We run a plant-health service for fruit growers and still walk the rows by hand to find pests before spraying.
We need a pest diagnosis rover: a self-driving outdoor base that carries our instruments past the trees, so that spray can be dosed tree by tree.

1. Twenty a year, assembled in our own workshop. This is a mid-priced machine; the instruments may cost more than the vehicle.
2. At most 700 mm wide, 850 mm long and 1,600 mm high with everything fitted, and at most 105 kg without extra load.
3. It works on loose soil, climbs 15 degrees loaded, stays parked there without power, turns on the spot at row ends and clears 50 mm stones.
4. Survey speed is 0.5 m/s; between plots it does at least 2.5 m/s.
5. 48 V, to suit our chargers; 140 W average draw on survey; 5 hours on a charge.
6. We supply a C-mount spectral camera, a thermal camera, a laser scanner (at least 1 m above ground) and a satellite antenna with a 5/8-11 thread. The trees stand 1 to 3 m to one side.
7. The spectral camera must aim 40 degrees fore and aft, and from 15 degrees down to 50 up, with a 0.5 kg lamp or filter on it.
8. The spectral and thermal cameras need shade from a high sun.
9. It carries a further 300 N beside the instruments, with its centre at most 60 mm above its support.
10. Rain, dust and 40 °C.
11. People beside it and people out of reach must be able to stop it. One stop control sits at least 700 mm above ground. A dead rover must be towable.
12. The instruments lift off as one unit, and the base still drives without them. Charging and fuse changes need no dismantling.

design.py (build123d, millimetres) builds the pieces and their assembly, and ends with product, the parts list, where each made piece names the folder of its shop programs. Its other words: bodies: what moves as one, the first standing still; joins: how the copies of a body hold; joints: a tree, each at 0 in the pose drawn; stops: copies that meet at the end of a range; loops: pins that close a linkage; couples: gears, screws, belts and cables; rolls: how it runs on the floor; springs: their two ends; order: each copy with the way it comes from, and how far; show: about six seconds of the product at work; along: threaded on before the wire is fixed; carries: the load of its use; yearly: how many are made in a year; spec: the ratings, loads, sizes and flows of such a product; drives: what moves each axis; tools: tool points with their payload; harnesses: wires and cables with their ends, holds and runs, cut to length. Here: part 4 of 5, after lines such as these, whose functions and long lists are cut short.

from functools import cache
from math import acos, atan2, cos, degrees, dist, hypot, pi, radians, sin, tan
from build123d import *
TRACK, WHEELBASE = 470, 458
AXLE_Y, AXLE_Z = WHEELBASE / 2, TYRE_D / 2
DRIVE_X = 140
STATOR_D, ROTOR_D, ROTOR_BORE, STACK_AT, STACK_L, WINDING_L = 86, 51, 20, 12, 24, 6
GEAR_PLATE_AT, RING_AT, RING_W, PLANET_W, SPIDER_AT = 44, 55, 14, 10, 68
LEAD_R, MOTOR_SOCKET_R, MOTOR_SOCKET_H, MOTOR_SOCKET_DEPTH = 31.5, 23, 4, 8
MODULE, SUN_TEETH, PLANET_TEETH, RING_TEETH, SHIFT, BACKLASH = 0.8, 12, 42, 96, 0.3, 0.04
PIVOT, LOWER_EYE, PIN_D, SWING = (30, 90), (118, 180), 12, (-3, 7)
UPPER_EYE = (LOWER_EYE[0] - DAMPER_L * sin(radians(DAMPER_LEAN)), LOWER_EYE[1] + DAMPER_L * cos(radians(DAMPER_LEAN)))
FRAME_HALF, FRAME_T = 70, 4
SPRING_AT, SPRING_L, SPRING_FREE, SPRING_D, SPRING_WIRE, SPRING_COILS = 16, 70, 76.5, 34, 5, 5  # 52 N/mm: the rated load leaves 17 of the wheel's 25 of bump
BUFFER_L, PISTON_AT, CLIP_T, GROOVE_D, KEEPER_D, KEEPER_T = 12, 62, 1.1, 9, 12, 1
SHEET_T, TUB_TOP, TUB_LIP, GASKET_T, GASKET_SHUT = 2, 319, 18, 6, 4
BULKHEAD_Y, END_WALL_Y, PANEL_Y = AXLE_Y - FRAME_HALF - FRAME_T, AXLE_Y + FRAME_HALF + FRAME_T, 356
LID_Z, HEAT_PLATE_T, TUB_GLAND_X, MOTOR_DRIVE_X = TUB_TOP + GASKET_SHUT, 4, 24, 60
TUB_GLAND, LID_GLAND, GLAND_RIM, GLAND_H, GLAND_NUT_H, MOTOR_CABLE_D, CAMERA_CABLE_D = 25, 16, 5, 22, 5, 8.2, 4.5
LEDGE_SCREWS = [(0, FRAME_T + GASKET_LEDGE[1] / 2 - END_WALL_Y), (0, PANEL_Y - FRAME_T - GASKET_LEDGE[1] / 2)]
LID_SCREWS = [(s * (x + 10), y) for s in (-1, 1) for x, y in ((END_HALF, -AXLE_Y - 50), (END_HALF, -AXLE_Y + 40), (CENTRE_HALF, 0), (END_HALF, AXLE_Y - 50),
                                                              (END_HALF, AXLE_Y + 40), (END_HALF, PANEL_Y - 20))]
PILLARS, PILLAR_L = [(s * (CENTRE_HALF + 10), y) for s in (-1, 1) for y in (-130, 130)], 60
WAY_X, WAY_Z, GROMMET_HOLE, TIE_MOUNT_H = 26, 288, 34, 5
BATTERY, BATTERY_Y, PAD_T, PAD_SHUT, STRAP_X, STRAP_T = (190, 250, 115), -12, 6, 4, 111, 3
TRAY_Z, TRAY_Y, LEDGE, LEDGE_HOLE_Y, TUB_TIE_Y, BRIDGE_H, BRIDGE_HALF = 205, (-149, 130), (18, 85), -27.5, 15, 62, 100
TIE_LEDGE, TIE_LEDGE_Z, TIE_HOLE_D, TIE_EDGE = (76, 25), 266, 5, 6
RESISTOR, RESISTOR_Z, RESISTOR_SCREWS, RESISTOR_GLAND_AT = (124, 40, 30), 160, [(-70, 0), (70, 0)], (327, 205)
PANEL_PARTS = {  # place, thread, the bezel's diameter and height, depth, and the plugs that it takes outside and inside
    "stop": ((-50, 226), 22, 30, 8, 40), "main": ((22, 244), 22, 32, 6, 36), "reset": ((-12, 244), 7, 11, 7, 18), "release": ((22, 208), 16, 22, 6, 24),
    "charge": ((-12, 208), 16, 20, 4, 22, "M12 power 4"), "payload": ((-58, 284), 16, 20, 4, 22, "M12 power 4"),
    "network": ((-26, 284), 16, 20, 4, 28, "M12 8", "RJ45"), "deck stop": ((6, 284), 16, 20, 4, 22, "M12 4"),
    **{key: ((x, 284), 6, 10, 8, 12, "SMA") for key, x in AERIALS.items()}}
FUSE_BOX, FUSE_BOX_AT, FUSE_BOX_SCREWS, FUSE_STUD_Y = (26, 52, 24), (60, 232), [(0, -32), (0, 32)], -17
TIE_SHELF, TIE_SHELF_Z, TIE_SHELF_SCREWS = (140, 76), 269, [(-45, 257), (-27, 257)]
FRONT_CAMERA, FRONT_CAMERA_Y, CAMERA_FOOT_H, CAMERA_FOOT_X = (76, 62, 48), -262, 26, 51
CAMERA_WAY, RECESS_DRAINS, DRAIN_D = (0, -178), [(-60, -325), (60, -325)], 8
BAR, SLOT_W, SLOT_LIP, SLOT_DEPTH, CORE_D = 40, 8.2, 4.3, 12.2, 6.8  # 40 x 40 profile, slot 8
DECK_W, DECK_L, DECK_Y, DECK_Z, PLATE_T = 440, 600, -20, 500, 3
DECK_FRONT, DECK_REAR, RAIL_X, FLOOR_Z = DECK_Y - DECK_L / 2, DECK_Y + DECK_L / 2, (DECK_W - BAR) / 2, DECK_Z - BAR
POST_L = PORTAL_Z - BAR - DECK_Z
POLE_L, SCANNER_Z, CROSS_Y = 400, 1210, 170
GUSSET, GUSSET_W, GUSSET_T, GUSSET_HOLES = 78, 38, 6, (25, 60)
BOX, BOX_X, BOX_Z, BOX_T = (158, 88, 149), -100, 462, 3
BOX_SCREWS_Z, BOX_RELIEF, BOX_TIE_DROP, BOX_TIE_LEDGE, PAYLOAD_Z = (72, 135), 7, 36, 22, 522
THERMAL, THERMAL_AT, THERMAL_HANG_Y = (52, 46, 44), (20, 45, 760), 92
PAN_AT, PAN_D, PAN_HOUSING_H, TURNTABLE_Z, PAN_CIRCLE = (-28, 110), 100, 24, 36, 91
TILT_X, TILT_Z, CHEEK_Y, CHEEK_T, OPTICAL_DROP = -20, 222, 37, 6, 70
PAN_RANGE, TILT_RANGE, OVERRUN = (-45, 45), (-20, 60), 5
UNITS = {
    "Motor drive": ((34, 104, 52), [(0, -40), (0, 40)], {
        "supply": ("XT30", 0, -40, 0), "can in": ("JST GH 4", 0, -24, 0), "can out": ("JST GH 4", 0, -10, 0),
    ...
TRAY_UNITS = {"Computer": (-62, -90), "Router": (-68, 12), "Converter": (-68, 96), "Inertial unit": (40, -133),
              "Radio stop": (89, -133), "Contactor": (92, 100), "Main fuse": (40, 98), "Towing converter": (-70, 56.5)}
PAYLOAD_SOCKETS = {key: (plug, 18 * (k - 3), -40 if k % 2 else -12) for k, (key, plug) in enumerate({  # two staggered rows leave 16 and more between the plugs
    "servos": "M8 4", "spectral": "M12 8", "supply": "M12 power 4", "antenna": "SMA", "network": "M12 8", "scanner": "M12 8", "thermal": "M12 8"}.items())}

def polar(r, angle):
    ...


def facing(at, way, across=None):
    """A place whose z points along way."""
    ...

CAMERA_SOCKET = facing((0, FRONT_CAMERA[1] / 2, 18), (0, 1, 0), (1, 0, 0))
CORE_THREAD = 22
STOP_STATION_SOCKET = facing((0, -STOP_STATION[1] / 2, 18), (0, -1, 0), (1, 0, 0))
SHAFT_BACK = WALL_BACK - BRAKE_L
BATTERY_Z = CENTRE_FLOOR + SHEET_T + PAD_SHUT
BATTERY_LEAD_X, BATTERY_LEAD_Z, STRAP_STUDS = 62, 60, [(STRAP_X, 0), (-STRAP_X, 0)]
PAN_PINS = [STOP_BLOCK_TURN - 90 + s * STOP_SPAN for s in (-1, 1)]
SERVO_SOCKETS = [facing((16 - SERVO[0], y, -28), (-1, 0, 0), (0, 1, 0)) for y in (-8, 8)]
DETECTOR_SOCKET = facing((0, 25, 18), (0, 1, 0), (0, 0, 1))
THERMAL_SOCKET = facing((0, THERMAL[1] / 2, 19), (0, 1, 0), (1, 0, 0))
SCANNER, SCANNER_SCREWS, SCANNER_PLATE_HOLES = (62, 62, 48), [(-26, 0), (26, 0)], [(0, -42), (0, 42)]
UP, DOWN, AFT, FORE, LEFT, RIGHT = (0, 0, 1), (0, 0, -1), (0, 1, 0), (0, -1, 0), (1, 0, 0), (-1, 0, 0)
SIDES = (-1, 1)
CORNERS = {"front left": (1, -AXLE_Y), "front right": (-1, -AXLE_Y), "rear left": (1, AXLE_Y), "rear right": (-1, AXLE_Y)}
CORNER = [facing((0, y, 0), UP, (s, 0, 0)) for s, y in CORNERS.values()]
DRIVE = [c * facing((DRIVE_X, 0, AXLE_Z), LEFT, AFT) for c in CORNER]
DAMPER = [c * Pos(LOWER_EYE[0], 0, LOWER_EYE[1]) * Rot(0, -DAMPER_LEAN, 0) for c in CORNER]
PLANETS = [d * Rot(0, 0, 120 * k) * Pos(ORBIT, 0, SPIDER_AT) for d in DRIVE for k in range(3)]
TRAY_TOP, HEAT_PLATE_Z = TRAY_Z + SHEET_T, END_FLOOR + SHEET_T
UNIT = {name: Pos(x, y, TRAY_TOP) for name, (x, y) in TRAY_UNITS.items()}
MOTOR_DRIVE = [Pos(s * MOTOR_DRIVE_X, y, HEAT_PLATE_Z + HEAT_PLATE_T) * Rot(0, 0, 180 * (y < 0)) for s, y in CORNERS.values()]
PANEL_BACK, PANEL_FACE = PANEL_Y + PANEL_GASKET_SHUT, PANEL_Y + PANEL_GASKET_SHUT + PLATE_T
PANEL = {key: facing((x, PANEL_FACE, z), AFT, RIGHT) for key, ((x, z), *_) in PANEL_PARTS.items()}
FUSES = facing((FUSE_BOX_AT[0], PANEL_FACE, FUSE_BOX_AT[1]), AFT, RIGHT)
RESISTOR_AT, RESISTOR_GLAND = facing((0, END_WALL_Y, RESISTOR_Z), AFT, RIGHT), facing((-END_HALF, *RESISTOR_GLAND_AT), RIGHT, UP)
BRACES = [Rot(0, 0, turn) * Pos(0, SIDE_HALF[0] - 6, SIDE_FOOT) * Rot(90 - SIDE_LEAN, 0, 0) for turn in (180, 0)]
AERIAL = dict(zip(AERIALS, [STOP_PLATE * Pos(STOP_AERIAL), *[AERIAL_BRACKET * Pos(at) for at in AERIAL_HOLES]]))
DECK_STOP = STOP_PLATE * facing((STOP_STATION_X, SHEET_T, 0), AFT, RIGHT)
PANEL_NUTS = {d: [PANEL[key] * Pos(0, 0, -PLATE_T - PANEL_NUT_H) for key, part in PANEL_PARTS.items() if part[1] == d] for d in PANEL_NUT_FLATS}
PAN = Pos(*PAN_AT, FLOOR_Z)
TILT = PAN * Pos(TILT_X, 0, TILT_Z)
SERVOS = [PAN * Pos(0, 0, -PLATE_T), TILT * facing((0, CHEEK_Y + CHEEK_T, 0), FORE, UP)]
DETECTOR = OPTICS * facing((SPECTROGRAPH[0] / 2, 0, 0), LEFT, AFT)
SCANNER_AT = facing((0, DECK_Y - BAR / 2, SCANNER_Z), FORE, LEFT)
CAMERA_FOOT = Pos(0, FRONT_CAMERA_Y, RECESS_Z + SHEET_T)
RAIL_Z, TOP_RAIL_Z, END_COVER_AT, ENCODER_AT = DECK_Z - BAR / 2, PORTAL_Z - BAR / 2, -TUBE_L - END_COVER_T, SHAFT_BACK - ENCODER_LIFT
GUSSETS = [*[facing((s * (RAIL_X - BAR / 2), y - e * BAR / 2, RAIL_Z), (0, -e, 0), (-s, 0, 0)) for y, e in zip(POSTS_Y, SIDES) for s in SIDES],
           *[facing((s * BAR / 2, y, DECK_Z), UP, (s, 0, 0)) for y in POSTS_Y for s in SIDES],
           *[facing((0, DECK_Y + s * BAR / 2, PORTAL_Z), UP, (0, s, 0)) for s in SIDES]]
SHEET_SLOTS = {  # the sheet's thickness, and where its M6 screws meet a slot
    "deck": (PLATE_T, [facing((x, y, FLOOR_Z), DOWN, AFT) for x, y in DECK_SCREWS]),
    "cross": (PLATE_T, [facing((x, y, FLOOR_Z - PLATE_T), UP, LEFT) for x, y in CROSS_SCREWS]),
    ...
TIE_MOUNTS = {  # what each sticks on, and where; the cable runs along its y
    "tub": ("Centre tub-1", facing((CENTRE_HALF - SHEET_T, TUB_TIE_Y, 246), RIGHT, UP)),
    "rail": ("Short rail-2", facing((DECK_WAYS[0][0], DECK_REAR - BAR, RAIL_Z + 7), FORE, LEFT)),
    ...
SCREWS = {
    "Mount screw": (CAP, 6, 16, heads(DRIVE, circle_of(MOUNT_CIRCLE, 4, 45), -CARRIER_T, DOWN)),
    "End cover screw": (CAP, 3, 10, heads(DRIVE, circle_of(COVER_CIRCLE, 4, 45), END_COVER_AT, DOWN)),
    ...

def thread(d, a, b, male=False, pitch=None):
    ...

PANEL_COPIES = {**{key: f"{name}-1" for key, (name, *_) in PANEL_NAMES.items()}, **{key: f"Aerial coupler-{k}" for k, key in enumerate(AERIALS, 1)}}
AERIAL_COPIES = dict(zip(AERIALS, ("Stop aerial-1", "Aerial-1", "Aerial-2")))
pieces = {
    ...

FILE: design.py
    **{name: {"bought": f"{standard} M{d}x{length}", "finish": "stainless steel"} for name, (standard, d, length, _) in SCREWS.items()},
}
pieces["Charging socket"]["threads"].append(thread(12, (0, 0, 4), (0, 0, -5), pitch=1))
pieces["Pole"]["threads"] = [thread(8, (0, 0, POLE_L / 2), (0, 0, POLE_L / 2 - CORE_THREAD))]
pieces["Antenna stud"]["threads"] = [thread(8, (0, 0, -2), (0, 0, -16), True)]


# ======== Bodies, joints and order of assembly

def some(name, first, last=None):
    return [f"{name}-{k}" for k in range(first, (last or first) + 1)]


def put(copies, way=UP, travel=40):
    return {"put": [copies] if isinstance(copies, str) else copies, "from": list(way), "travel": travel}


def group(name, first, *steps):
    return {"group": name, "steps": [{"put": [first] if isinstance(first, str) else first}, *steps]}


def way_of(place, way=UP):
    return tuple(round(v, 5) + 0 for v in (place * Pos(way)).position - place.position)


def spot(place, *point):
    return [round(v, 3) for v in (place * Pos(*point)).position]


def drive_in(name, first=1, last=None):
    """Steps that put screws in, each along its own axis."""
    _, _, length, places = SCREWS[name]
    by_way = {}
    for k in range(first, (last or len(places)) + 1):
        by_way.setdefault(way_of(places[k - 1]), []).append(f"{name}-{k}")
    return [put(copies, way, GUSSET if name == "Gusset screw" else length + 2) for way, copies in by_way.items()]


def slot_numbers(*sheets):
    """The numbers of the M6 screws and slot nuts that hold these sheets."""
    owners = [sheet for sheet, (_, slots) in SHEET_SLOTS.items() for _ in slots]
    return [k + 1 for k, sheet in enumerate(owners) if sheet in sheets]


def sheet_screws(sheet):
    return drive_in("Sheet screw", slot_numbers(sheet)[0], slot_numbers(sheet)[-1])


def slide_in(name, numbers, way, travel):
    return [put(f"{name}-{k}", way, travel) for k in numbers]


def gusset_steps(*numbers):
    return [step for k in numbers for step in (put(f"Gusset-{k}", way_of(GUSSETS[k - 1], (1, 0, 1)), 20), *drive_in("Gusset screw", 4 * k - 3, 4 * k))]


def tub_at(x, y):
    if (x, y) in LEDGE_SCREWS:
        return f"Gasket ledge-{1 + (y > 0)}"
    if y > END_WALL_Y:
        return "Tail tub-1"
    return f"End tub-{1 + (y > 0)}" if abs(y) > BULKHEAD_Y else f"Centre tub-{1 + (x < 0)}"


TUBS = some("Centre tub", 1, 2) + some("End tub", 1, 2) + some("Tail tub", 1) + some("Gasket ledge", 1, 2)
CLINCHED = [(f"{name}-{k}", tub_at(*at)) for name, points in (("Lid standoff", LID_SCREWS + LEDGE_SCREWS), ("Pillar standoff", PILLARS)) for k, at in enumerate(points, 1)]
WELDS = [("Centre tub-1", "Centre tub-2"), ("Rear wall-1", "Tail tub-1"), ("Tail tub-1", "Panel frame-1"),  # MIG, tight all round where it shuts the tubs; the studs by gun
         *[(tub, other) for tub in TUBS[:2] for other in some("Bulkhead", 1, 2) + some("Battery stop", 1, 2)],
         *[(f"{piece}-{k}", wall) for k, end in ((1, "Front"), (2, "Rear")) for piece in ("End tub", "Keel") for wall in (f"Bulkhead-{k}", f"{end} wall-1")],
         *[(f"Centre tub-{k}", other) for k in (1, 2) for other in (f"Outrigger-{k}", f"Outrigger shelf-{k}", f"Strap stud-{k}", *some("Tray ledge", 2 * k - 1, 2 * k))],
         *[(f"Outrigger-{k}", other) for k in (1, 2) for other in (f"Outrigger shelf-{k}", *some("Side nut", 2 * k - 1, 2 * k), *some("Deck pin", 2 * k - 1, 2 * k))],
         ("Gasket ledge-1", "Front wall-1"), ("Gasket ledge-2", "Panel frame-1"), ("Tie ledge-1", "Bulkhead-2"), *zip(some("Pivot tube", 1, 4), some("Carrier", 1, 4)),
         *[(f"Pin cap-{k + 1}", f"Bulkhead-{k // 2 % 2 + 1}") for k in range(8)]]

bodies = {"chassis": ["Centre tub-1"]}
joins = [*[[a, b, "weld"] for a, b in WELDS],
         ["Battery pad-1", "Centre tub-1", "glue"], ["Lid gasket-1", "Service lid-1", "glue"], ["Panel gasket-1", "Rear panel-1", "glue"],
         *[[f"Tie mount-{k}", on, "glue"] for k, (on, _) in enumerate(TIE_MOUNTS.values(), 1)],  # self-adhesive
         *[[copy, tub, "press"] for copy, tub in CLINCHED],  # these and the next are clinched: the sheet flows into their undercut
         *[[copy, f"{sheet}-1", "press"] for name, count, sheet in (("Board standoff", 6, "Tray"), ("Tray clinch nut", 2, "Tray"), ("Recess clinch nut", 2, "Recess plate"),
                                                                    ("Box clinch nut", 4, "Box back"), ("Panel standoff", 6, "Panel frame"), ("Shelf clinch nut", 2, "Tie shelf"))
           for copy in some(name, 1, count)],
         *[[f"Brace clinch nut-{k + 1}", f"Sway brace-{k // 4 + 1}", "press"] for k in range(8)],
         *[[f"End cap-{k + 1}", f"Long rail-{k % 2 + 1}", "press"] for k in range(4)],  # the peg has crush ribs
         *[[pin, "Turntable-1", "press"] for pin in some("Pan stop pin", 1, 2)],  # slit, and 4.5 across when free
         *[[pin, "Turntable-1", "press"] for pin in some("Drive pin", 1, 2)]]
joints, stops, loops, couples, springs, drives, corner_steps, wheel_steps = ([] for _ in range(8))


def add_corner(k, name):
    """One wheel with its drive, carrier and damper."""
    def own(piece, count=1):
        return some(piece, k * count + 1, (k + 1) * count)

    def one(piece):
        return f"{piece}-{k + 1}"

    def ones(*names):
        return [one(piece) for piece in names]

    def own_screws(*names):
        return [copy for screw in names for copy in own(screw, len(SCREWS[screw][3]) // 4)]

    def screw_in(screw):
        count = len(SCREWS[screw][3]) // 4
        return drive_in(screw, k * count + 1, (k + 1) * count)

    def on_pin(point):
        return spot(CORNER[k], point[0], 0, point[1])

    def hinge(moves, on, at, axis, **more):
        return {"name": moves, "type": "hinge", "on": on, "moves": moves, "at": at, "axis": list(axis), **more}
    side, y = CORNERS[name]
    out, inward, lifting, to_end = (side, 0, 0), (-side, 0, 0), (0, -side, 0), (0, y / AXLE_Y, 0)
    carrier, wheel, rotor, damper, rod = (f"{name} {part}" for part in ("suspension", "wheel", "rotor", "damper", "damper rod"))
    rotor_rings = list(zip(own("Rotor bearing inner", 2), own("Rotor bearing outer", 2)))
    wheel_rings = list(zip(own("Wheel bearing inner", 2), own("Wheel bearing outer", 2)))
    planets = list(zip([f"{name} planet {n}" for n in (1, 2, 3)], own("Planet gear", 3), own("Needle bearing", 3), own("Planet pin", 3), PLANETS[3 * k:]))

    bodies[carrier] = [*ones("Carrier", "Pivot tube", "Carrier pin", "Motor housing", "Stator", "Stator screw", "Brake", "Encoder board", "End cover", "End cover O-ring", "Motor socket",
                             "Gear plate", "Wave washer", "Ring gear", "Bearing housing", "Case O-ring", "Circlip", "Lip seal"),
                       *[copy for piece in ("Pivot bush", "Carrier clip", "Lower spacer", "Rotor bearing outer", "Wheel bearing outer", "Encoder spacer") for copy in own(piece, 2)],
                       *own_screws("Mount screw", "End cover screw", "Brake screw", "Encoder screw", "Ring screw", "Case screw")]
    bodies[wheel] = [*ones("Output shaft", "Bearing spacer", "Key", "Hub", "Axle washer", "Axle nut", "Wheel disc", "Rim", "Tyre"), *own("Planet pin", 3),
                     *own("Wheel bearing inner", 2), *own_screws("Wheel screw", "Rim screw")]
    bodies[rotor] = [*ones("Rotor shaft", "Rotor", "Sun gear", "Brake disc", "Encoder magnet"), *own("Rotor bearing inner", 2)]
    bodies[damper], bodies[rod] = ones("Damper body", "Preload collar"), ones("Damper rod", "Buffer")

    # The stator is bonded with an epoxy good for 155 C, and keyed by its set screw, which goes in with thread sealant.
    # The rotor's rear bearing is bonded in its seat; the front one floats. The hub is turned by hand to mesh the sun as the gearbox slides home.
    # Before that the teeth, the needle bearings and the seal's lip get 15 g of lithium EP grease, DIN 51502 KP1K-30
    joins.extend([[one("Stator"), one("Motor housing"), "glue"], [one("Rotor"), one("Rotor shaft"), "glue"], [one("Sun gear"), one("Rotor shaft"), "press"],
                  [one("Encoder magnet"), one("Rotor shaft"), "glue"], [one("Lip seal"), one("Bearing housing"), "press"], [one("Tyre"), one("Rim"), "glue"],
                  [rotor_rings[0][1], one("Motor housing"), "glue"],
                  *[[inner, one("Rotor shaft"), "press"] for inner, _ in rotor_rings], *[[inner, one("Output shaft"), "press"] for inner, _ in wheel_rings],
                  *[[outer, one("Bearing housing"), "press"] for _, outer in wheel_rings], *[[bush, one("Pivot tube"), "press"] for bush in own("Pivot bush", 2)]])
    joints.extend([hinge(carrier, "chassis", on_pin(PIVOT), lifting, range=SWING),
                   hinge(wheel, carrier, spot(DRIVE[k], 0, 0, TRACK / 2 - DRIVE_X), LEFT),
                   hinge(rotor, carrier, spot(DRIVE[k], 0, 0, STACK_AT + STACK_L / 2), LEFT),
                   hinge(damper, "chassis", on_pin(UPPER_EYE), lifting),
                   {"name": rod, "type": "slide", "on": damper, "moves": rod, "at": spot(DAMPER[k], 0, 0, PISTON_AT), "axis": way_of(DAMPER[k])}])
    loops.append({"between": [rod, carrier], "at": on_pin(LOWER_EYE), "axis": lifting})
    stops.extend([{"joint": carrier, "at": SWING[1], "between": ones("Buffer", "Damper body")}, {"joint": carrier, "at": SWING[0], "between": ones("Damper rod", "Damper body")}])
    springs.append({"copy": one("Spring"), "from": [damper, spot(DAMPER[k], 0, 0, SPRING_AT + SPRING_L)], "to": [rod, spot(DAMPER[k], 0, 0, SPRING_AT)]})
    drives.append({"joint": wheel, "by": ones("Stator", "Rotor"), "rated": 15, "peak": 40, "speed": 245 * 6, "brake": True})
    for planet, gear, needles, pin, place in planets:
        bodies[planet] = [gear, needles]
        joins.append([needles, gear, "press"])
        joints.append(hinge(planet, wheel, spot(place, 0, 0, -PLANET_W / 2), LEFT))
        couples.append({"follows": planet, "drive": wheel, "ratio": -RING_TEETH / PLANET_TEETH, "between": [gear, one("Ring gear")]})
        corner_steps.append(group(planet, gear, put(needles, inward, 12), put(pin, inward, 22)))
    couples.append({"follows": rotor, "drive": wheel, "ratio": 1 + RING_TEETH / SUN_TEETH, "between": [one("Sun gear"), planets[0][1]]})

    corner_steps.extend([
        group(f"{name} planet carrier", one("Output shaft"), *[put(f"@{planet[0]}", inward, 25) for planet in planets]),
        group(f"{name} gearbox", one("Bearing housing"), put(list(wheel_rings[1]), inward, 70), put(one("Bearing spacer"), inward, 60), put(list(wheel_rings[0]), inward, 30),
              put(one("Circlip"), inward, 20), put(f"@{name} planet carrier", inward, 105), put(one("Lip seal"), out, 40),
              {"put": [one("Key")], "path": [[0, side * 4, 0], [side * 35, 0, 0]]}, put(one("Hub"), out), put(one("Axle washer"), out), put(one("Axle nut"), out),
              put(one("Case O-ring"), inward), put(one("Ring gear"), inward), put(one("Gear plate"), inward), *screw_in("Ring screw"), put(one("Wave washer"), inward)),
        group(rotor, one("Rotor shaft"), put(one("Rotor"), out, 50), put(one("Sun gear"), out, 20), put(list(rotor_rings[1]), out, 30),
              put(list(rotor_rings[0]), inward), put(one("Encoder magnet"), inward, 10)),
        group(f"{name} end cover", one("End cover"), put(one("End cover O-ring"), out, 10), put(one("Motor socket"), inward, 12)),
        group(f"{name} drive", one("Motor housing"), put(one("Stator"), out, 80), put(one("Stator screw"), way_of(DRIVE[k], RIGHT), 25), put(f"@{rotor}", out, 115),
              put(f"@{name} gearbox", out, 45), *screw_in("Case screw"), put(ones("Brake", "Brake disc"), inward, 55), *screw_in("Brake screw"),
              put(own("Encoder spacer", 2), inward), put(one("Encoder board"), inward), *screw_in("Encoder screw"), put(f"@{name} end cover", inward), *screw_in("End cover screw")),
        group(damper, ones("Damper body", "Damper rod", "Buffer"), put(one("Spring"), way_of(DAMPER[k]), 125), put(one("Preload collar"), way_of(DAMPER[k]), 55)),
        group(f"{name} fork", one("Carrier"), put(one("Pivot tube"), to_end, 135)),
        group(carrier, f"@{name} fork", put(own("Pivot bush", 2)[0], lifting, 10), put(own("Pivot bush", 2)[1], (0, side, 0), 10), put(f"@{name} drive", out, 95),
              *[{"put": own_screws("Mount screw")[n:n + 2], "path": [[-side * 18, 0, 0], [0, 0, z]]} for n, z in ((0, 80), (2, -80))],
              put(f"@{damper}", UP), put(own("Lower spacer", 2), inward, 110), put(one("Carrier pin"), to_end, 145), put(own("Carrier clip", 2), out, 20)),
        put(f"@{carrier}", out, 140), put(one("Frame pin"), to_end, 160), put(own("Upper spacer", 2), out), put(f"Frame pin-{k + 5}", to_end, 160),
        *[step for n, way in ((k + 1, UP), (k + 5, DOWN)) for step in (put(f"Keeper washer-{n}", way, 4), *drive_in("Keeper screw", n, n))]])
    wheel_steps.extend([group(wheel, one("Rim"), put(one("Tyre"), out, 135), put(one("Wheel disc"), out), *screw_in("Rim screw")),
                        put(f"@{wheel}", out, 150), *screw_in("Wheel screw")])


for number, corner in enumerate(CORNERS):
    add_corner(number, corner)

bodies["turntable"] = ["Turntable-1", "Pan bearing inner-1", "Servo horn-1", "Servo-2", "Front cheek-1", "Rear cheek-1", "Bearing cap-1", "Tie mount-5", *some("Pan stop pin", 1, 2),
                       "Bus terminator-1", *some("Drive pin", 1, 2), *some("Turntable screw", 1, 6), *some("Cheek screw", 1, 4), *some("Servo screw", 5, 8), *some("Bearing cap screw", 1, 2)]
bodies["cradle"] = ["Spectrograph-1", "Lens-1", "Line camera-1", "Servo horn-2", "Tilt stub-1", "Tilt stop screw-1", "Tilt stop nut-1", *some("Cradle link", 1, 2),
                    *some("Horn screw", 1, 8), *some("Link screw", 1, 4)]
# These ranges are the controller's; the hard stops lie about 5 degrees beyond
joints += [{"name": "pan", "type": "hinge", "on": "chassis", "moves": "turntable", "at": spot(PAN, 0, 0, PAN_HOUSING_H - 6), "axis": UP, "range": PAN_RANGE},
           {"name": "tilt", "type": "hinge", "on": "turntable", "moves": "cradle", "at": spot(TILT, 0, 0, 0), "axis": AFT, "range": TILT_RANGE}]
drives += [{"joint": "pan", "by": ["Servo-1", "Servo horn-1"], "rated": 4, "peak": 9, "speed": 60},
           {"joint": "tilt", "by": ["Servo-2", "Servo horn-2"], "rated": 4, "peak": 9, "speed": 60}]

order = [
    *[group(tub.lower(), tub, put([copy for copy, owner in CLINCHED if owner == tub], DOWN, 14)) for tub in TUBS],
    group("panel frame", "Panel frame-1", put(some("Panel standoff", 1, 6), FORE, 14)),
    {"put": ["@centre tub-1"]}, put("@centre tub-2", RIGHT), put(some("Battery stop", 1, 2) + some("Strap stud", 1, 2), UP, 250), put(some("Tray ledge", 1, 4), UP, 125),
    put("Bulkhead-1", FORE), put("Bulkhead-2", AFT), put("Tie ledge-1", AFT), put(some("Pin cap", 1, 8), UP, 245), put("@end tub-1", FORE), put("@end tub-2", AFT),
    put("Front wall-1", FORE), put("Rear wall-1", AFT), put(some("Keel", 1, 2), DOWN), put("@tail tub-1", AFT), put("@panel frame", AFT),
    put("@gasket ledge-1"), put("@gasket ledge-2"),
    *[step for k, out, inward in ((1, LEFT, RIGHT), (2, RIGHT, LEFT)) for step in (
        group(f"outrigger {k}", f"Outrigger-{k}", put(some("Side nut", 2 * k - 1, 2 * k), inward, 10), put(some("Deck pin", 2 * k - 1, 2 * k), out, 10),
              put(f"Outrigger shelf-{k}", out, 100)), put(f"@outrigger {k}", out))],
    put(some("Bulkhead grommet", 1, 4), AFT, 12), put(some("Tub gland", 1, 4), UP, 150), put(some("Tub gland nut", 1, 4), DOWN, 20),
    *corner_steps,  # the glands are closed on the motor cables while the end tubs are still empty
    *[{"put": [f"Heat plate-{k}"], "path": [[0, 0, 45], [0, e * 12, 0], [0, 0, 50], [0, -e * 12, 0], [0, 0, 50]]} for k, e in enumerate(SIDES, 1)],
    put(some("Motor drive", 1, 4), UP, 140), put(some("Sealing washer", 1, 8), DOWN, 10), *drive_in("Motor drive screw"),
    {"put": ["Braking resistor-1"], "path": [[0, 10, 0], [0, 0, -60]]}, *drive_in("Resistor screw"),
    {"put": ["Resistor guard-1"], "path": [[0, 6, 0], [0, 0, -70]]}, *drive_in("Guard screw"),
    put("Resistor gland-1", RIGHT), put("Resistor gland nut-1", LEFT, 20), put("Tie mount-8", UP, 140),
    put([*some("Tie mount", 6, 7), "Tie mount-14"], FORE, 5), put("Battery pad-1", UP, 250), put("Battery-1", UP, 250), put("Battery strap-1", UP, 250), put(some("Strap nut", 1, 2), UP, 250),
    group("tray", "Tray-1", put(some("Board standoff", 1, 6) + some("Tray clinch nut", 1, 2), DOWN, 10), put([f"{name}-1" for name in TRAY_UNITS]), *drive_in("Unit screw"),
          put("Cable bridge-1"), *drive_in("Bridge screw"), put("Power board-1"), *drive_in("Board screw")),
    put("@tray", UP, 125), *drive_in("Tray screw"), put("Tie mount-1", RIGHT, 5),
    group("tie shelf", "Tie shelf-1", put(some("Shelf clinch nut", 1, 2), FORE, 5)),
    group("panel", "Rear panel-1", put(list(PANEL_COPIES.values()), AFT, 45), put("Charging cap-1", AFT, 10),
          put([nut for d, places in PANEL_NUTS.items() for nut in some(f"Panel nut M{d}", 1, len(places))], FORE), put("Fuse box-1", AFT), *drive_in("Fuse box screw"),
          put("Panel gasket-1", FORE, 45), put("@tie shelf", FORE, 45), put(some("Sealing washer", 17, 18), AFT, 10), *drive_in("Panel screw", 7, 8)),
    put("@panel", AFT, 85), put(some("Sealing washer", 11, 16), AFT, 10), *drive_in("Panel screw", 1, 6),
    *wheel_steps,
    group("lid", "Service lid-1", put("Lid gasket-1", DOWN), put("Lid gland-1"), put("Lid gland nut-1", DOWN)),
    put("@lid"), put(some("Sealing washer", 9, 10)), *drive_in("Lid screw"), put(some("Pillar", 1, 4), UP, 12),
    group("front camera", "Camera foot-1", put("Front camera-1"), *drive_in("Camera screw")),
    group("recess plate", "Recess plate-1", put(some("Recess clinch nut", 1, 2), DOWN, 5)),
    group("cover", "Body cover-1", put("@recess plate", UP, 70), *drive_in("Recess screw"), put(some("Recess nut", 1, 4), DOWN, 10),
          put("@front camera", UP, 70), *drive_in("Camera foot screw")),
    put("@cover", UP, 200), put(some("Cover washer", 1, 4)), *drive_in("Cover screw"),

    group("front link", "Cradle link-1", put("Tilt stub-1", FORE), *drive_in("Horn screw", 1, 4)),
    group("rear link", "Cradle link-2", *drive_in("Tilt stop screw"), put("Tilt stop nut-1", AFT, 10)),
    group("yoke", "Rear cheek-1", put(["Servo-2", "Servo horn-2"], AFT), *drive_in("Servo screw", 5, 8), put("Bus terminator-1", DOWN, 10), put("@rear link", FORE),
          *drive_in("Horn screw", 5, 8), put("Spectrograph-1", FORE), put("Lens-1", RIGHT, 10), put("Line camera-1", LEFT, 10), put("@front link", FORE),
          *drive_in("Link screw"), put("Front cheek-1", FORE), put("Bearing cap-1", FORE), *drive_in("Bearing cap screw")),
    group("turntable", "Turntable-1", put(some("Drive pin", 1, 2), DOWN, 10), *[put(f"Pan stop pin-{k + 1}", (*polar(1, a), 0), 12) for k, a in enumerate(PAN_PINS)]),
    group("pan base", "Pan housing-1", put(["Pan bearing outer-1", "Pan bearing inner-1"]), *drive_in("Roller ring screw"), put("@turntable"), *drive_in("Turntable screw")),
    group("deck plate", "Deck plate-1", put(some("Deck grommet", 1, 2), UP, 10), put(["Servo-1", "Servo horn-1"], DOWN), *drive_in("Servo screw", 1, 4),
          put("@pan base"), put("Stop block-1"), *drive_in("Pan screw"), put("@yoke"), *drive_in("Cheek screw"),
          put(some("Cross rail", 1, 2), DOWN), *slide_in("Slot nut M6", slot_numbers("cross"), LEFT, DECK_W), *sheet_screws("cross")),
    *[group(f"sway brace {k}", f"Sway brace-{k}", put(some("Brace clinch nut", 4 * k - 3, 4 * k), way_of(place), 5)) for k, place in enumerate(BRACES, 1)],
    group("deck", some("Short rail", 1, 2), *slide_in("Double slot nut", (1, 3, 5, 7, 9, 11, 13, 15), LEFT, DECK_W), *slide_in("Slot nut M6", slot_numbers("box", "aerials"), LEFT, DECK_W),
          put("Long rail-1", RIGHT), put("Long rail-2", LEFT), *slide_in("Double slot nut", (2, 4, 6, 8), AFT, DECK_L),
          *slide_in("Slot nut M6", slot_numbers("deck", "side"), AFT, DECK_L), *gusset_steps(1, 2, 3, 4), put(some("End cap", 1, 2), FORE), put(some("End cap", 3, 4), AFT),
          put("@deck plate", DOWN, 270), *sheet_screws("deck"),
          put(some("Post", 1, 2)), *slide_in("Double slot nut", (10, 12, 14, 16), UP, POST_L), *slide_in("Slot nut M8", range(1, 7), UP, POST_L), *gusset_steps(5, 6, 7, 8),
          put("Top rail-1"), *slide_in("Double slot nut", (17, 19), AFT, DECK_L), *slide_in("Slot nut M6", slot_numbers("roof", "hanger"), AFT, DECK_L), *drive_in("Top rail screw"),
          put("Pole-1"), *slide_in("Double slot nut", (18, 20), UP, POLE_L), *slide_in("Slot nut M6", slot_numbers("scanner"), UP, POLE_L), *gusset_steps(9, 10),
          put("Side support-1", RIGHT), put("Side support-2", LEFT), *drive_in("Side screw", 2, 3), *drive_in("Side screw", 6, 7), *sheet_screws("side"),
          *[put(f"@sway brace {k}", way_of(place, (0, -1, 0.05)), 110) for k, place in enumerate(BRACES, 1)], *drive_in("Brace screw")),
    put("@deck", UP, 260), *[step for k in (1, 4, 5, 8) for step in drive_in("Side screw", k, k)],  # without these four screws the deck stands on its shelves, and lifts off
    group("thermal camera", "Thermal camera-1", put("Thermal hanger-1"), *drive_in("Thermal screw")), put("@thermal camera", LEFT, 70), *sheet_screws("hanger"),
    group("scanner", "Pole plate-1", put("Laser scanner-1", FORE), *drive_in("Scanner screw")), put("@scanner", FORE), *sheet_screws("scanner"),
    put("Antenna stud-1"), put("Satellite antenna-1"), {"put": some("Tie mount", 2, 4), "path": [[0, -10, 0], [0, 0, 40], [-250, 0, 0]]}, put("Tie mount-5", RIGHT, 10),
    put("Tie mount-9", DOWN), put(some("Tie mount", 10, 11), RIGHT), put("Rear box-1", AFT), *sheet_screws("box"),
    group("payload computer", "Box back-1", put(some("Box clinch nut", 1, 2), LEFT, 5), put(some("Box clinch nut", 3, 4), RIGHT, 5),
          put("Payload computer-1", FORE), *drive_in("Payload screw")),
    put("@payload computer", AFT, 70), *drive_in("Box screw"),
    put("Shield roof-1", LEFT), *sheet_screws("roof"), put("Shield-1", LEFT, 260),
    put(some("Shield washer", 1, 3), FORE), put("Shield washer-4", AFT), *drive_in("Shield screw"),
    group("deck stop", "Stop plate-1", put(["Stop station-1", "Deck stop button-1"], AFT), *drive_in("Stop station screw"), put("Stop aerial-1"), put("Panel nut M6-4", DOWN)),
    put("@deck stop", AFT), put(some("Shield washer", 5, 6), AFT), *drive_in("Stop plate screw"),
    group("aerials", "Aerial bracket-1", put(some("Aerial", 1, 2)), put(some("Panel nut M6", 5, 6), DOWN)),
    put("@aerials", AFT), *sheet_screws("aerials"), put(some("Tie mount", 12, 13), AFT),
]


# 48 V, 30 A: battery > plug pair > main fuse > main switch > the fuse box's bus > power board J1. The fuse box, which opens from outside, feeds the small branches at J14.
# Charging, 54 V 7.5 A: socket pins 1 and 2 > the fuse box's 10 A > plug pair > the BMS, which lets nothing flow back.
# 48 V traction: J2 > contactor > fuses F1 to F4, 15 A > J3 to J6 > the four motor drives. The computer holds their lasting sum to 26 A.
# What the pack can't take in braking, the board's chopper burns in the resistor (J17) from 55.2 V on: 1.5 kW at most. Its thermal switch (J16) stops the rover.
# Each drive feeds its motor's phases, Hall sensors, encoder (5 V) and brake (48 V) through one hybrid cable, which unplugs at the motor.
# Stop circuit, 48 V, fused with 2 A (CTL) and 3 A (FEED): radio stop J10; both stop buttons, reset and brake release J9; contactor coil and mirror contact J11; drives J12 and J13.
# A stop takes away both STO lines, the brakes' supply, the contactor and the servos' 12 V. The drives' logic stays up and reports it by CAN.
# The brakes take the rover's energy; the idle motors give 46 V at most.
# Towing: the release switch stays where it is set; it stops the drives and frees the brakes, and either stop button puts them on again. With a dead pack or a blown fuse,
# the towing vehicle's 12 or 24 V on pins 3 and 4 of the charging socket feed brakes and drives' logic through the towing converter and J15: 16 W, and 56 for 0.2 s.
# 12 V, 5 A: 3 A fuse (AUX) > J7 > converter > computer and router. The computer feeds inertial unit and front camera by USB, and leads the CAN bus;
# its own terminator and that of the last drive are switched in.
# Payload: 3 A fuse > J8 > payload socket > payload computer. On 48 V it feeds cameras and scanner by PoE, and the antenna; the 12 V only passes through to its RS-485 port.

ON_BENCH, PANEL_FITTED, LAST_UNDER_LID, DECK_FITTED, AERIALS_FITTED = "Panel screw-7", "@panel", "Wheel screw-24", "@payload computer", "Tie mount-13"


def end_on(copy, by, place, **more):
    return {"on": copy, "by": by, "at": spot(place, 0, 0, 0), "out": way_of(place), "row": way_of(place, LEFT), **more}

def unit_end(name, key, k=0, leaves=None, **more):
    size, _, sockets = UNITS[name]
    plug, x, y, turn = sockets[key]
    end = end_on(f"{name}-{k + 1}", plug, UNIT.get(name, MOTOR_DRIVE[k]) * Pos(x, y, size[2]) * Rot(0, 0, turn), **more)
    return {**end, "out": leaves, "row": UP} if leaves else end


def panel_end(key, by, outside=False, aside=0, **more):
    high, depth = PANEL_PARTS[key][3:5]
    return end_on(PANEL_COPIES[key], by, PANEL[key] * (Pos(0, 0, high) if outside else facing((aside, 0, -depth), DOWN, LEFT)), **more)


def fuse_end(by, y, lift=0, **more):
    return end_on("Fuse box-1", by, FUSES * facing((0, y, -FUSE_BOX[2] - lift), DOWN, LEFT)) | more


def payload_end(key):
    plug, x, y = PAYLOAD_SOCKETS[key]
    return end_on("Payload computer-1", plug, facing((BOX_X + x, DECK_REAR + BOX[1] - SHEET_T + y, PAYLOAD_Z), DOWN, LEFT), keyed="labelled")


def board_end(ref):
    return {"board": "Power board-1", "ref": ref, "keyed": "labelled"}


def breakout(at, along):
    return {"at": at, "along": along}


def tie(copy, at, along):
    return {"tie": copy, "at": at, "along": along}


def on_mount(key, aside=0, lift=2.4):
    place = TIE_MOUNTS[key][1]
    return tie(f"Tie mount-{list(TIE_MOUNTS).index(key) + 1}", spot(place, aside, 0, TIE_MOUNT_H + lift), way_of(place, AFT))


def on_bridge(x, y, lift):
    return tie("Cable bridge-1", [x, y, TRAY_TOP + BRIDGE_H + lift], AFT)


def on_box(key, lift=2.6):
    return tie("Rear box-1", [payload_end(key)["at"][0], DECK_REAR - BOX_TIE_LEDGE + TIE_EDGE, BOX_Z - BOX_TIE_DROP - BOX_T - lift], AFT)


def on_ledge(x, lift):
    return tie("Tie ledge-1", [x, BULKHEAD_Y + FRAME_T + TIE_LEDGE[1] - TIE_EDGE, TIE_LEDGE_Z + SHEET_T + lift], AFT)


def on_shelf(x, lift):
    """On the panel's shelf, or under it where lift is negative."""
    return tie("Tie shelf-1", [x, PANEL_BACK - TIE_SHELF[1] + TIE_EDGE, TIE_SHELF_Z + lift - SHEET_T * (lift < 0)], AFT)


def pair(a, b, net, size, amps):
    """Minus on pin 1 and plus on pin 2, as XT plugs have them."""
    return [["GND", f"{a}.1", f"{b}.1", f"{size} black", amps], [net, f"{a}.2", f"{b}.2", f"{size} red", amps]]


def ready_made(name, kind, d, a, b, run, holds=None, after=PANEL_FITTED, cores=None, cover=None):
    inside = {"cores": [[net, str(n), str(n), colour, amps] for n, (net, colour, amps) in enumerate(cores, 1)]} if cores else {"amps": 0.5}
    via = ["a", *run, "b"]
    return {"name": name, "after": after, "ends": {"a": a, "b": b}, "holds": holds or {}, "runs": [{"via": via, "cover": cover} if cover else via],
            "cables": [{"kind": kind, "d": d, "from": "a", "to": "b", **inside}]}


def panel_harness(name, ends, holds, runs, wires):
    """Soldered and tied to the panel on the bench; its other ends are led through the frame and plugged in once the panel is on."""
    def timed(places):
        on_panel = {*PANEL_COPIES.values(), "Fuse box-1", "Tie shelf-1"}
        return {key: place if on_panel & {place.get("on"), place.get("tie")} or len(place) == 2 else {"after": PANEL_FITTED, **place} for key, place in places.items()}
    return {"name": name, "after": ON_BENCH, "ends": timed(ends), "holds": timed(holds), "runs": runs, "wires": wires}


def aerial_lead(key, run, holds=None):
    foot = end_on(AERIAL_COPIES[key], "SMA", AERIAL[key] * facing((0, 0, -PANEL_PARTS[key][4]), DOWN, LEFT))
    return ready_made(f"{key.capitalize()} lead", "black coax", 2.8, panel_end(key, "SMA", True, exit=UP, keyed="labelled"), foot, run, holds, AERIALS_FITTED)


PHASES = [("U", "red"), ("V", "yellow"), ("W", "black")]
SIGNALS = [("HALL+", "stator.4", "red"), ("HALL-", "stator.5", "black"), ("H1", "stator.6", "yellow"), ("H2", "stator.7", "green"), ("H3", "stator.8", "blue"),
           ("+5V", "encoder.1", "red"), ("GND", "encoder.2", "black"), ("A", "encoder.3", "white"), ("B", "encoder.4", "grey"), ("Z", "encoder.5", "violet"),
           ("BRAKE+", "brake.1", "orange"), ("BRAKE-", "brake.2", "brown")]


def motor_leads(k, name):
    """Inside a drive, to the back of its socket."""
    d = DRIVE[k]
    return {"name": f"Motor leads, {name}", "after": f"Encoder screw-{2 * k + 1}",
            "ends": {"stator": end_on(f"Stator-{k + 1}", "lead", d * facing((LEAD_R, 0, STACK_AT - WINDING_L), DOWN, AFT), pitch=0.7),
                     "brake": end_on(f"Brake-{k + 1}", "solder", d * facing((18, 12.5, SHAFT_BACK), DOWN, AFT), pitch=1.5),
                     "encoder": {"board": f"Encoder board-{k + 1}", "ref": "J1"},
                     "socket": end_on(f"Motor socket-{k + 1}", "solder", d * facing((MOTOR_SOCKET_R, 0, END_COVER_AT + MOTOR_SOCKET_DEPTH), UP, AFT), pitch=0.8)},
            "runs": [["stator", 98, spot(d, LEAD_R, 0, -10), spot(d, 24, -21, -24), spot(d, 12, -22, -37), spot(d, 20, -6, -39), "socket"],
                     ["brake", 64, spot(d, 8, 22, -38), spot(d, 0, 12, -42), spot(d, 17, 3, -40), "socket"], ["encoder", 58, spot(d, -4, -2, -45), spot(d, 16, 0, -38), "socket"]],
            "wires": [*[[phase, f"stator.{n}", f"socket.{n}", f"AWG16 PTFE {colour}", 9] for n, (phase, colour) in enumerate(PHASES, 1)],
                      *[[net, pin, f"socket.{n}", f"AWG28 PTFE {colour}", 0.15] for n, (net, pin, colour) in enumerate(SIGNALS, 4)]]}


def motor_cable(k, name):
    """From a motor's socket to the drive that stands beside its gland. The signal cores have a screen of their own."""
    d, c, side = DRIVE[k], CORNER[k], CORNERS[name][0]
    ends = {key: unit_end("Motor drive", key, k + side, after="Motor drive screw-1") for key in ("motor", "feedback")}

    def over(end):
        return [side * (16 - MOTOR_DRIVE_X), ends[end]["at"][1], WAY_Z - 14]

    def in_gland(z):
        return {"at": spot(c, -TUB_GLAND_X, MOTOR_SOCKET_R, HEAT_PLATE_Z + GLAND_H + z), "along": UP}
    cores = [*[(phase, f"motor.{n}", "1.5 mm2", colour, 9) for n, (phase, colour) in enumerate(PHASES, 1)],
             *[(net, f"feedback.{n}", "0.08 mm2", colour, 0.15) for n, (net, _, colour) in enumerate([*SIGNALS, ("SCREEN", None, "black")], 1)]]
    return {"name": f"Motor cable, {name}", "after": f"Keeper screw-{k + 5}",
            "ends": {**ends, "strip": {"by": "strip", **in_gland(12)},
                     "plug": end_on(f"Motor socket-{k + 1}", "M17 16", d * facing((MOTOR_SOCKET_R, 0, END_COVER_AT - MOTOR_SOCKET_H), DOWN, AFT))},
            "holds": {"gland": {"by": f"Tub gland-{k + 1}", **in_gland(-5)}},
            "runs": [["plug", 117, "gland", 17, "strip"], ["strip", 98, over("motor"), "motor"], ["strip", 120, over("feedback"), "feedback"]],
            "cables": [{"kind": "3x1.5 + 12x0.08 screened robot cable", "d": MOTOR_CABLE_D, "from": "plug", "to": "strip",
                        "cores": [[net, str(n), str(n), f"{colour} {size}", amps] for n, (net, _, size, colour, amps) in enumerate(cores, 1)]}],
            "wires": [[net, f"strip.{n}", pin, f"{size} PTFE {colour}", amps] for n, (net, pin, size, colour, amps) in enumerate(cores, 1)]}


def drive_feed(name, first, runs):
    """Supply and stop lines of the two drives at one end."""
    drives_fed, end = {"left": first, "right": first + 1}, first - 1
    ends = {"stop circuit": board_end(f"J{12 + first // 2}")}
    for side, k in drives_fed.items():
        ends |= {side: unit_end("Motor drive", "supply", k), f"{side} stop": unit_end("Motor drive", "stop", k), f"{side} fuse": board_end(f"J{k + 3}")}
    lines = (("LOGIC", "red"), ("STO1", "yellow"), ("STO2", "green"), ("BRAKE", "orange"))
    return {"name": name, "after": "@tray", "ends": ends,
            "holds": {"tie": on_bridge(4, end * 85, 4.2), "fork": breakout([WAY_X - 4, end * (BULKHEAD_Y + 12), WAY_Z + 6], AFT)},
            "runs": [*runs, ["tie", 90, "fork"], ["fork", 68, "left"], ["fork", 118, [-20, end * 192, 292], "right"],
                     ["fork", 90, "left stop"], ["fork", 138, [-25, end * 202, 292], "right stop"]],
            "wires": [*[wire for side, k in drives_fed.items() for wire in pair(f"{side} fuse", side, f"DRIVE{k + 1}", "AWG16 silicone", 8.5)],
                      *[[net, f"stop circuit.{2 * n + row}", f"{side} stop.{n + 1}", f"AWG24 {colour}", 0.25]
                        for row, side in enumerate(drives_fed, 1) for n, (net, colour) in enumerate(lines)]]}


def can_link(name, a, k, run, holds=None):
    return {"name": name, "after": "@tray", "ends": {"a": a, "b": unit_end("Motor drive", "can in", k, keyed="in and out are alike")}, "holds": holds or {},
            "runs": [{"via": ["a", *run, "b"], "cover": "twisted"}],
            "wires": [[net, f"a.{n}", f"b.{n}", f"AWG26 {colour}", 0.05] for n, net, colour in ((2, "CANH", "yellow"), (3, "CANL", "green"), (4, "GND", "black"))]}


def battery_plug(side, plug, out, mates):
    """Half of a plug pair that lies above the tray, where a hand reaches it."""
    return {"by": plug, "at": [side * 72, BULKHEAD_Y - 8, 268], "out": [side * out, 0, 0], "row": UP, "after": LAST_UNDER_LID, "mates": mates}


def battery_lead(name, feeds, side, plug, net, size, amps):
    root = facing((side * BATTERY_LEAD_X, BATTERY_Y + BATTERY[1] / 2, BATTERY_Z + BATTERY_LEAD_Z), AFT, LEFT)
    return {"name": name, "after": "Strap nut-1", "ends": {"battery": end_on("Battery-1", "lead", root, pitch=5), "plug": battery_plug(side, plug, 1, f"{feeds}.battery")},
            "holds": {"tie": on_mount(name.lower(), lift=4)}, "runs": [["battery", 125, "tie", 52, "plug"]], "wires": pair("battery", "plug", net, size, amps)}


SERVO_CORES = [("+12V_SERVO", "brown", 3), ("D+", "white", 0.05), ("GND", "blue", 3), ("D-", "black", 0.05)]
PAYLOAD_CORES = [("PAYLOAD", "brown", 1), ("GND", "white", 1), ("GND", "blue", 3), ("+12V_SERVO", "black", 3)]
STOP_CORES = [("STOP1", "brown", 1), ("STOP2", "white", 1), ("RETURN", "blue", 1), ("RETURN1", "black", 1)]
RESISTOR_CORES = [("DUMP", "board.1", "2.5 mm2", "blue", 10), ("MOT", "board.2", "2.5 mm2", "brown", 10), ("CTL", "heat.1", "0.25 mm2", "white", 1), ("COOL", "heat.2", "0.25 mm2", "grey", 1)]
POLE_SIDE = -BAR / 2 - 2.5

harnesses = [
    *[harness(k, name) for k, name in enumerate(CORNERS) for harness in (motor_leads, motor_cable)],
    battery_lead("Battery lead", "Battery", 1, "XT60", "BAT+", "AWG12 silicone", 28),
    battery_lead("Charge lead", "Charging", -1, "XT30", "CHARGE", "AWG16 silicone", 7.5),
    panel_harness("Battery",
                  {"battery": battery_plug(1, "XT60", -1, "Battery lead.plug"), "fuse in": unit_end("Main fuse", "in", leaves=AFT), "fuse out": unit_end("Main fuse", "out", leaves=RIGHT),
                   "switch": panel_end("main", "ferrule", aside=4.5), "bus": fuse_end("ring M5", FUSE_STUD_Y, 1, out=(-0.6, 0, -0.8), row=FORE), "board": board_end("J1")},
                  {"high": breakout([27, 125, 284], AFT), "ledge": on_ledge(25, 4.6), "shelf": on_shelf(15, -2.5), "bus tie": on_shelf(35, -2.5)},
                  [["battery", 64, [42, 148, 250], "fuse in"], ["battery", 140, [44, 128, 268], [50, 65, 268], "board"], ["fuse out", 92, [15, 85, 245], [22, 95, 275], "high"],
                   ["board", 118, [42, 58, 282], "high"], ["high", 57, "ledge", 122, [14, 235, 280], "shelf", 42, "switch"],
                   ["ledge", 122, [28, 235, 280], "bus tie", 105, [34, 310, 230], [42, 320, 200], "bus"]],
                  [["BAT+", "battery.2", "fuse in.1", "AWG12 silicone red", 28], ["FUSED", "fuse out.1", "switch.1", "AWG12 silicone red", 28],
                   ["+48V", "bus.1", "board.2", "AWG12 silicone red", 26], ["GND", "battery.1", "board.1", "AWG12 silicone black", 28]]),
    panel_harness("Bus link", {"switch": panel_end("main", "ferrule", aside=-4.5), "bus": fuse_end("ring M5", FUSE_STUD_Y, out=RIGHT, row=FORE)}, {},
                  [["switch", 74, [27, 306, 230], "bus"]], [["+48V", "switch.1", "bus.1", "AWG12 silicone red", 28]]),
    panel_harness("Branches", {"board": board_end("J14"), "fuses": fuse_end("spade 2.8", 18, pitch=6)},
                  {"bridge": on_bridge(6, 50, 2.4), "ledge": on_ledge(35, 2.4), "shelf": on_shelf(55, -2.4)},
                  [{"via": ["board", 85, [24, 18, 264], "bridge", 144, [38, 100, 268], [35, 150, 283], "ledge", 130, [35, 235, 290], "shelf"], "cover": "braid"}, ["shelf", 43, "fuses"]],
                  [[net, f"board.{n}", f"fuses.{n}", f"AWG20 {colour}", 1.5] for n, (net, colour) in enumerate((("CTL", "red"), ("PAYLOAD", "brown"), ("FEED", "orange"), ("AUX", "yellow")), 1)]),
    panel_harness("Charging",
                  {"battery": battery_plug(-1, "XT30", -1, "Charge lead.plug"), "towing": unit_end("Towing converter", "in", keyed="labelled"),
                   "fuse": fuse_end("spade 4.8", 2, pitch=10), "socket": panel_end("charge", "solder", pitch=3.2)},
                  {"fork": breakout([-32, 122, 278], AFT), "ledge": on_ledge(-25, 3.4), "shelf": on_shelf(-5, -3.4)},
                  [["battery", 44, "fork"], ["fork", 100, [-66, 75, 272], "towing"], ["fork", 59, "ledge", 125, "shelf", 85, [-10, 308, 232], "socket"],
                   ["shelf", 100, [20, 300, 252], [50, 302, 238], "fuse"]],
                  [["GND", "battery.1", "socket.1", "AWG16 silicone black", 7.5], ["CHARGE", "battery.2", "fuse.1", "AWG16 silicone red", 7.5],
                   ["INLET", "fuse.2", "socket.2", "AWG16 silicone red", 7.5], ["VEHICLE-", "towing.1", "socket.3", "AWG18 blue", 1.6], ["VEHICLE+", "towing.2", "socket.4", "AWG18 brown", 1.6]]),
    {"name": "Towing feed", "after": "Power board-1", "ends": {"board": board_end("J15"), "out": unit_end("Towing converter", "out", keyed="labelled")},
     "runs": [["board", 125, [15, 15, 250], [-25, 45, 262], "out"]], "wires": pair("board", "out", "TOW", "AWG20", 0.4)},
    {"name": "Braking resistor", "after": "@tray",
     "ends": {"lead": end_on("Braking resistor-1", "lead", RESISTOR_AT * facing((RESISTOR[0] / 2, -15, 9), LEFT, AFT)),
              "strip": {"by": "strip", "at": spot(RESISTOR_GLAND, 0, 0, -16), "along": LEFT}, "board": board_end("J17") | {"fitted_in_place": True}, "heat": board_end("J16")},
     "holds": {"gland": {"by": "Resistor gland-1", "at": spot(RESISTOR_GLAND, 0, 0, GLAND_H - 5), "along": LEFT},
               "tail": on_mount("tail", lift=3.4), "ledge": on_ledge(15, 3.4), "bridge": on_bridge(1, 35, 3.4)},
     "runs": [["lead", 165, [-110, 314, 143], [-136, 323, 176], "gland", 33, "strip"],
              ["strip", 85, [-25, 338, 194], "tail", 170, [0, 230, 240], "ledge", 158, [19, 157, 281], [8, 90, 290], "bridge", 116, [55, -5, 272], "board"], ["bridge", 76, "heat"]],
     "cables": [{"kind": "2x2.5 + 2x0.25 silicone cable", "d": MOTOR_CABLE_D, "from": "lead", "to": "strip",
                 "cores": [[net, str(n), str(n), f"{colour} {size}", amps] for n, (net, _, size, colour, amps) in enumerate(RESISTOR_CORES, 1)]}],
     "wires": [[net, f"strip.{n}", pin, f"{size} silicone {colour}", amps] for n, (net, pin, size, colour, amps) in enumerate(RESISTOR_CORES, 1)]},
    {"name": "Contactor", "after": "Power board-1",
     "ends": {"board": board_end("J2"), "in": unit_end("Contactor", "in", leaves=FORE), "out": unit_end("Contactor", "out", leaves=FORE)},
     "runs": [["board", 51, [78, 55, 262], "in"], ["board", 63, [95, 55, 262], "out"]],
     "wires": [["+48V", "board.1", "in.1", "AWG12 silicone red", 26], ["MOT", "board.2", "out.1", "AWG12 silicone orange", 26]]},
    {"name": "Contactor coil", "after": "Power board-1", "ends": {"board": board_end("J11"), "coil": unit_end("Contactor", "coil")},
     "holds": {"tie": {**on_mount("tub"), "after": "Tie mount-1"}}, "runs": [["board", 105, [114, -50, 248], "tie", 135, [119, 70, 255], [108, 110, 270], "coil"]],
     "wires": [[net, f"board.{n}", f"coil.{n}", f"AWG24 {colour}", 0.1]
               for n, (net, colour) in enumerate((("ENABLE", "orange"), ("GND", "black"), ("CHECK2", "white"), ("COIL3", "grey")), 1)]},
    {"name": "Radio stop", "after": "Power board-1", "ends": {"board": board_end("J10"), "radio": unit_end("Radio stop", "contact")},
     "runs": [["board", 85, [106, -112, 254], "radio"]],
     "wires": [[net, f"board.{n}", f"radio.{n}", f"AWG24 {colour}", 0.15] for n, (net, colour) in enumerate((("COOL", "red"), ("GND", "black"), ("GO", "brown"), ("RUN", "white")), 1)]},
    panel_harness("Stop buttons",
                  {"board": board_end("J9"), **{key: panel_end(key, "solder", pitch=pitch) for key, pitch in (("stop", 4), ("reset", 3), ("release", 4), ("deck stop", 3))}},
                  {"tie": on_bridge(4, -25, 2.5), "rear": on_bridge(-4, 75, 2.5), "ledge": on_ledge(-15, 2.6), "fork": breakout([-15, 258, 268], AFT),
                   "under": on_shelf(-25, -2.6), "over": on_shelf(-5, 1.8)},
                  [{"via": ["board", 100, [25, -72, 262], "tie", 105, [-6, 25, 280], "rear", 115, [-19, 157, 280], "ledge", 88, "fork"], "cover": "braid"},
                   ["fork", 34, "over", 60, "deck stop"], ["fork", 34, "under", 65, "stop"], ["under", 65, "reset"], ["under", 105, [-5, 315, 222], "release"]],
                  [*[[net, f"board.{n}", to, f"AWG24 {colour}", 1] for n, (net, to, colour) in enumerate((
                      ("COOL", "reset.1", "yellow"), ("LOGIC", "stop.1", "red"), ("BRAKE", "release.3", "orange"), ("RESET", "reset.2", "blue"), ("GO", "release.2", "white"),
                      ("RETURN", "deck stop.3", "violet"), ("GND", "stop.4", "black")), 1)],
                   ["STOP1", "stop.2", "deck stop.1", "AWG24 brown", 1], ["STOP2", "deck stop.2", "release.1", "AWG24 grey", 1], ["RETURN1", "deck stop.4", "stop.3", "AWG24 green", 1]]),
    drive_feed("Front drives", 0, [["left fuse", 80, [22, -58, 268], "tie"], ["right fuse", 90, [20, -48, 272], "tie"], ["stop circuit", 75, [16, -60, 262], "tie"]]),
    drive_feed("Rear drives", 2, [["left fuse", 160, [28, -15, 272], "tie"], ["right fuse", 135, [30, 0, 264], "tie"], ["stop circuit", 172, [20, -15, 272], "tie"]]),
    {"name": "Converter feed", "after": "Power board-1", "ends": {"board": board_end("J7"), "in": unit_end("Converter", "in")},
     "runs": [["board", 130, [20, 30, 252], [-15, 75, 254], "in"]], "wires": pair("board", "in", "AUX", "AWG20", 1.4)},
    {"name": "12 V", "after": "Power board-1",
     "ends": {"out": unit_end("Converter", "out"), "computer": unit_end("Computer", "supply"), "router": unit_end("Router", "supply")},
     "runs": [["out", 150, [-28, 40, 262], [-30, -25, 268], "computer"], ["out", 105, [-38, 35, 254], "router"]],
     "wires": [*pair("out", "computer", "+12V", "AWG20", 2.1), ["GND", "out.3", "router.1", "AWG20 black", 0.5], ["+12V", "out.4", "router.2", "AWG20 red", 0.5]]},
    panel_harness("Payload feed", {"board": board_end("J8"), "socket": panel_end("payload", "solder", pitch=3)},
                  {"bulkhead": on_mount("payload feed"), "ledge": on_ledge(5, 2.4), "shelf": on_shelf(-55, 2.4)},
                  [{"via": ["board", 180, [110, 55, 282], [106, 128, 294], "bulkhead", 101, [36, 146, 299], [21, 158, 298], "ledge", 145, [-25, 235, 292], "shelf"], "cover": "braid"}, ["shelf", 55, "socket"]],
                  [[net, f"board.{n}", f"socket.{n}", f"AWG20 {colour}", amps] for n, (net, colour, amps) in enumerate(PAYLOAD_CORES, 1)]),
    can_link("CAN 1", unit_end("Computer", "can"), 1, [145, [-32, -138, 275], [-32, -157, 284], [-48, -195, 286]]),
    can_link("CAN 2", unit_end("Motor drive", "can out", 1), 0, [150, [0, -222, 266]]),
    can_link("CAN 3", unit_end("Motor drive", "can out", 0), 2, [305, [30, -205, 295], [-19, -157, 290], "tie", 305, [-18, 157, 292], [30, 204, 298]], {"tie": on_bridge(-5, 0, 1.5)}),
    can_link("CAN 4", unit_end("Motor drive", "can out", 2), 3, [195, [0, 220, 300]]),
    ready_made("Inertial unit", "USB cable", 3, unit_end("Computer", "imu"), unit_end("Inertial unit", "usb"), [184, [-56, -125, 298], [10, -122, 296]]),
    ready_made("Base network", "Cat6 slim patch cable", 3.6, unit_end("Computer", "lan"), unit_end("Router", "lan", keyed="any port"), [150, [-100, -30, 296]]),
    ready_made("Panel network", "Cat6 slim patch cable", 3.6, unit_end("Router", "payload", keyed="any port"), panel_end("network", "RJ45"),
               [140, [-58, 20, 290], [-12, 52, 282], "bridge", 100, [-31, 150, 282], "ledge", 140], {"bridge": on_bridge(-5, 90, 2), "ledge": on_ledge(-35, 2)}),
    ready_made("Router aerial", "coax RG178", 1.8, unit_end("Router", "aerial"), panel_end("router aerial", "SMA", keyed="labelled"),
               [105, [-42, 30, 278], [-10, 55, 278], "bridge", 104, [-17, 150, 282], "ledge", 150, [30, 235, 294], "shelf", 55],
               {"bridge": on_bridge(-6, 82, 1), "ledge": on_ledge(-6, 1), "shelf": on_shelf(65, 1)}),
    ready_made("Stop aerial", "coax RG178", 1.8, unit_end("Radio stop", "aerial"), panel_end("stop aerial", "SMA", keyed="labelled"),
               [140, [55, -122, 278], [2, -95, 282], "front", 112, "rear", 136, [-16, 150, 284], "ledge", 135, [15, 235, 292], "shelf", 55],
               {"front": on_bridge(-2, -55, 1), "rear": on_bridge(-2, 55, 1), "ledge": on_ledge(-2, 1), "shelf": on_shelf(35, 1)}),
    ready_made("Hand controller aerial", "coax RG178", 1.8, unit_end("Computer", "aerial"), panel_end("hand aerial", "SMA", keyed="labelled"),
               [130, [-50, -30, 286], "bridge", 150, [-16, 150, 284], "ledge", 145, [22, 235, 294], "shelf", 55],
               {"bridge": on_bridge(-6, 38, 1), "ledge": on_ledge(-4, 1), "shelf": on_shelf(45, 1)}),
    ready_made("Front camera", "black USB outdoor cable", CAMERA_CABLE_D, unit_end("Computer", "camera"),
               end_on("Front camera-1", "M8 4", CAMERA_FOOT * Pos(0, 0, CAMERA_FOOT_H) * CAMERA_SOCKET, after="@cover"), [175, [-48, -118, 298], [-24, -157, 292], "gland", 50],
               {"gland": {"by": "Lid gland-1", "at": [*CAMERA_WAY, LID_Z + SHEET_T + GLAND_H - 5], "along": UP, "after": "@lid"}}),

    ready_made("Payload supply", "4x0.5 PUR cable", 5.2, panel_end("payload", "M12 power 4", True, exit=UP), payload_end("supply"), [210], None, DECK_FITTED, PAYLOAD_CORES),
    ready_made("Payload network", "black Cat6 outdoor cable", 4, panel_end("network", "M12 8", True, exit=UP), payload_end("network"), [215], None, DECK_FITTED),
    ready_made("Deck stop", "4x0.34 PUR cable", 4.6, panel_end("deck stop", "M12 4", True, exit=UP), end_on("Stop station-1", "M12 4", DECK_STOP * STOP_STATION_SOCKET),
               [235, [6, 365, 405], "rail", 120, "shield", 135], {"rail": on_mount("rear rail", -2), "shield": on_mount("shield", -2)}, AERIALS_FITTED, STOP_CORES),
    aerial_lead("stop aerial", [240, [26, 365, 402], "rail", 120, "shield", 190], {"rail": on_mount("rear rail", 2, 1.5), "shield": on_mount("shield", 2, 1.5)}),
    aerial_lead("hand aerial", [210, [50, 368, 398]]),
    aerial_lead("router aerial", [265, [130, 368, 398]]),
    ready_made("Pan servo", "4x0.5 robot cable", 5, payload_end("servos"), end_on("Servo-1", "M8 4", SERVOS[0] * SERVO_SOCKETS[0], keyed="any port"),
               [135, "box", 220, [-142, 200, 396], [-152, 150, 402], [-140, 108, 422]], {"box": on_box("servos", 3.2)}, DECK_FITTED, SERVO_CORES,
               "sleeve"),  # it passes under the sway brace's edge
    ready_made("Tilt servo", "4x0.34 robot cable", 4.2, *[end_on(f"Servo-{k}", "M8 4", place * SERVO_SOCKETS[1], keyed="any port") for k, place in enumerate(SERVOS, 1)],
               [225, [-126, 140, 410], [-100, 195, 398], [-75, 228, FLOOR_Z], "tie", 192], {"tie": on_mount("rail", 2.2)}, DECK_FITTED, SERVO_CORES),
    ready_made("Line camera", "black Cat6 robot cable", 4, payload_end("spectral"), end_on("Line camera-1", "M12 8", DETECTOR * DETECTOR_SOCKET),
               [105, "box", 130, [-108, 230, 422], [-79, 229, FLOOR_Z], "rail", 220, [-108, 202, 540], "cheek", 97, "servo", 280, [-55, 160, 745], [30, 135, 765], [80, 115, 725]],
               {"box": on_box("spectral"), "rail": on_mount("rail", -2.2), "cheek": tie("Rear cheek-1", spot(TILT, -15.3, CHEEK_Y + CHEEK_T / 2, -90), UP), "servo": on_mount("servo")}, DECK_FITTED),
    ready_made("Thermal camera", "black Cat6 outdoor cable", 4, payload_end("thermal"), end_on("Thermal camera-1", "M12 8", Pos(THERMAL_AT) * THERMAL_SOCKET),
               [130, "box", 180, [-18, 225, FLOOR_Z], "foot", 131, "post", 190, [12, 195, 772]],
               {"box": on_box("thermal"), "foot": on_mount("post foot", 4.6), "post": on_mount("post", 4.6)}, DECK_FITTED),
    # The pole's two cables are held on the top rail, above and behind the thermal camera's lens
    ready_made("Laser scanner", "black Cat6 outdoor cable", 4.5, payload_end("scanner"), end_on("Laser scanner-1", "lead", SCANNER_AT * facing((-22, -SCANNER[1] / 2, 16), FORE, LEFT)),
               [105, "box", 185, [-24, 225, FLOOR_Z], "foot", 131, "post", 212, [0, 222, 825], "under", 170, [-26, 85, 838], "rail", 120, "pole", 200, [-26, -25, 1090]],
               {"box": on_box("scanner"), "foot": on_mount("post foot"), "post": on_mount("post"), "under": on_mount("under rail", 2.3), "rail": on_mount("scanner lead"),
                "pole": tie("Pole-1", [POLE_SIDE, DECK_Y + 7, 985], UP)}, DECK_FITTED),
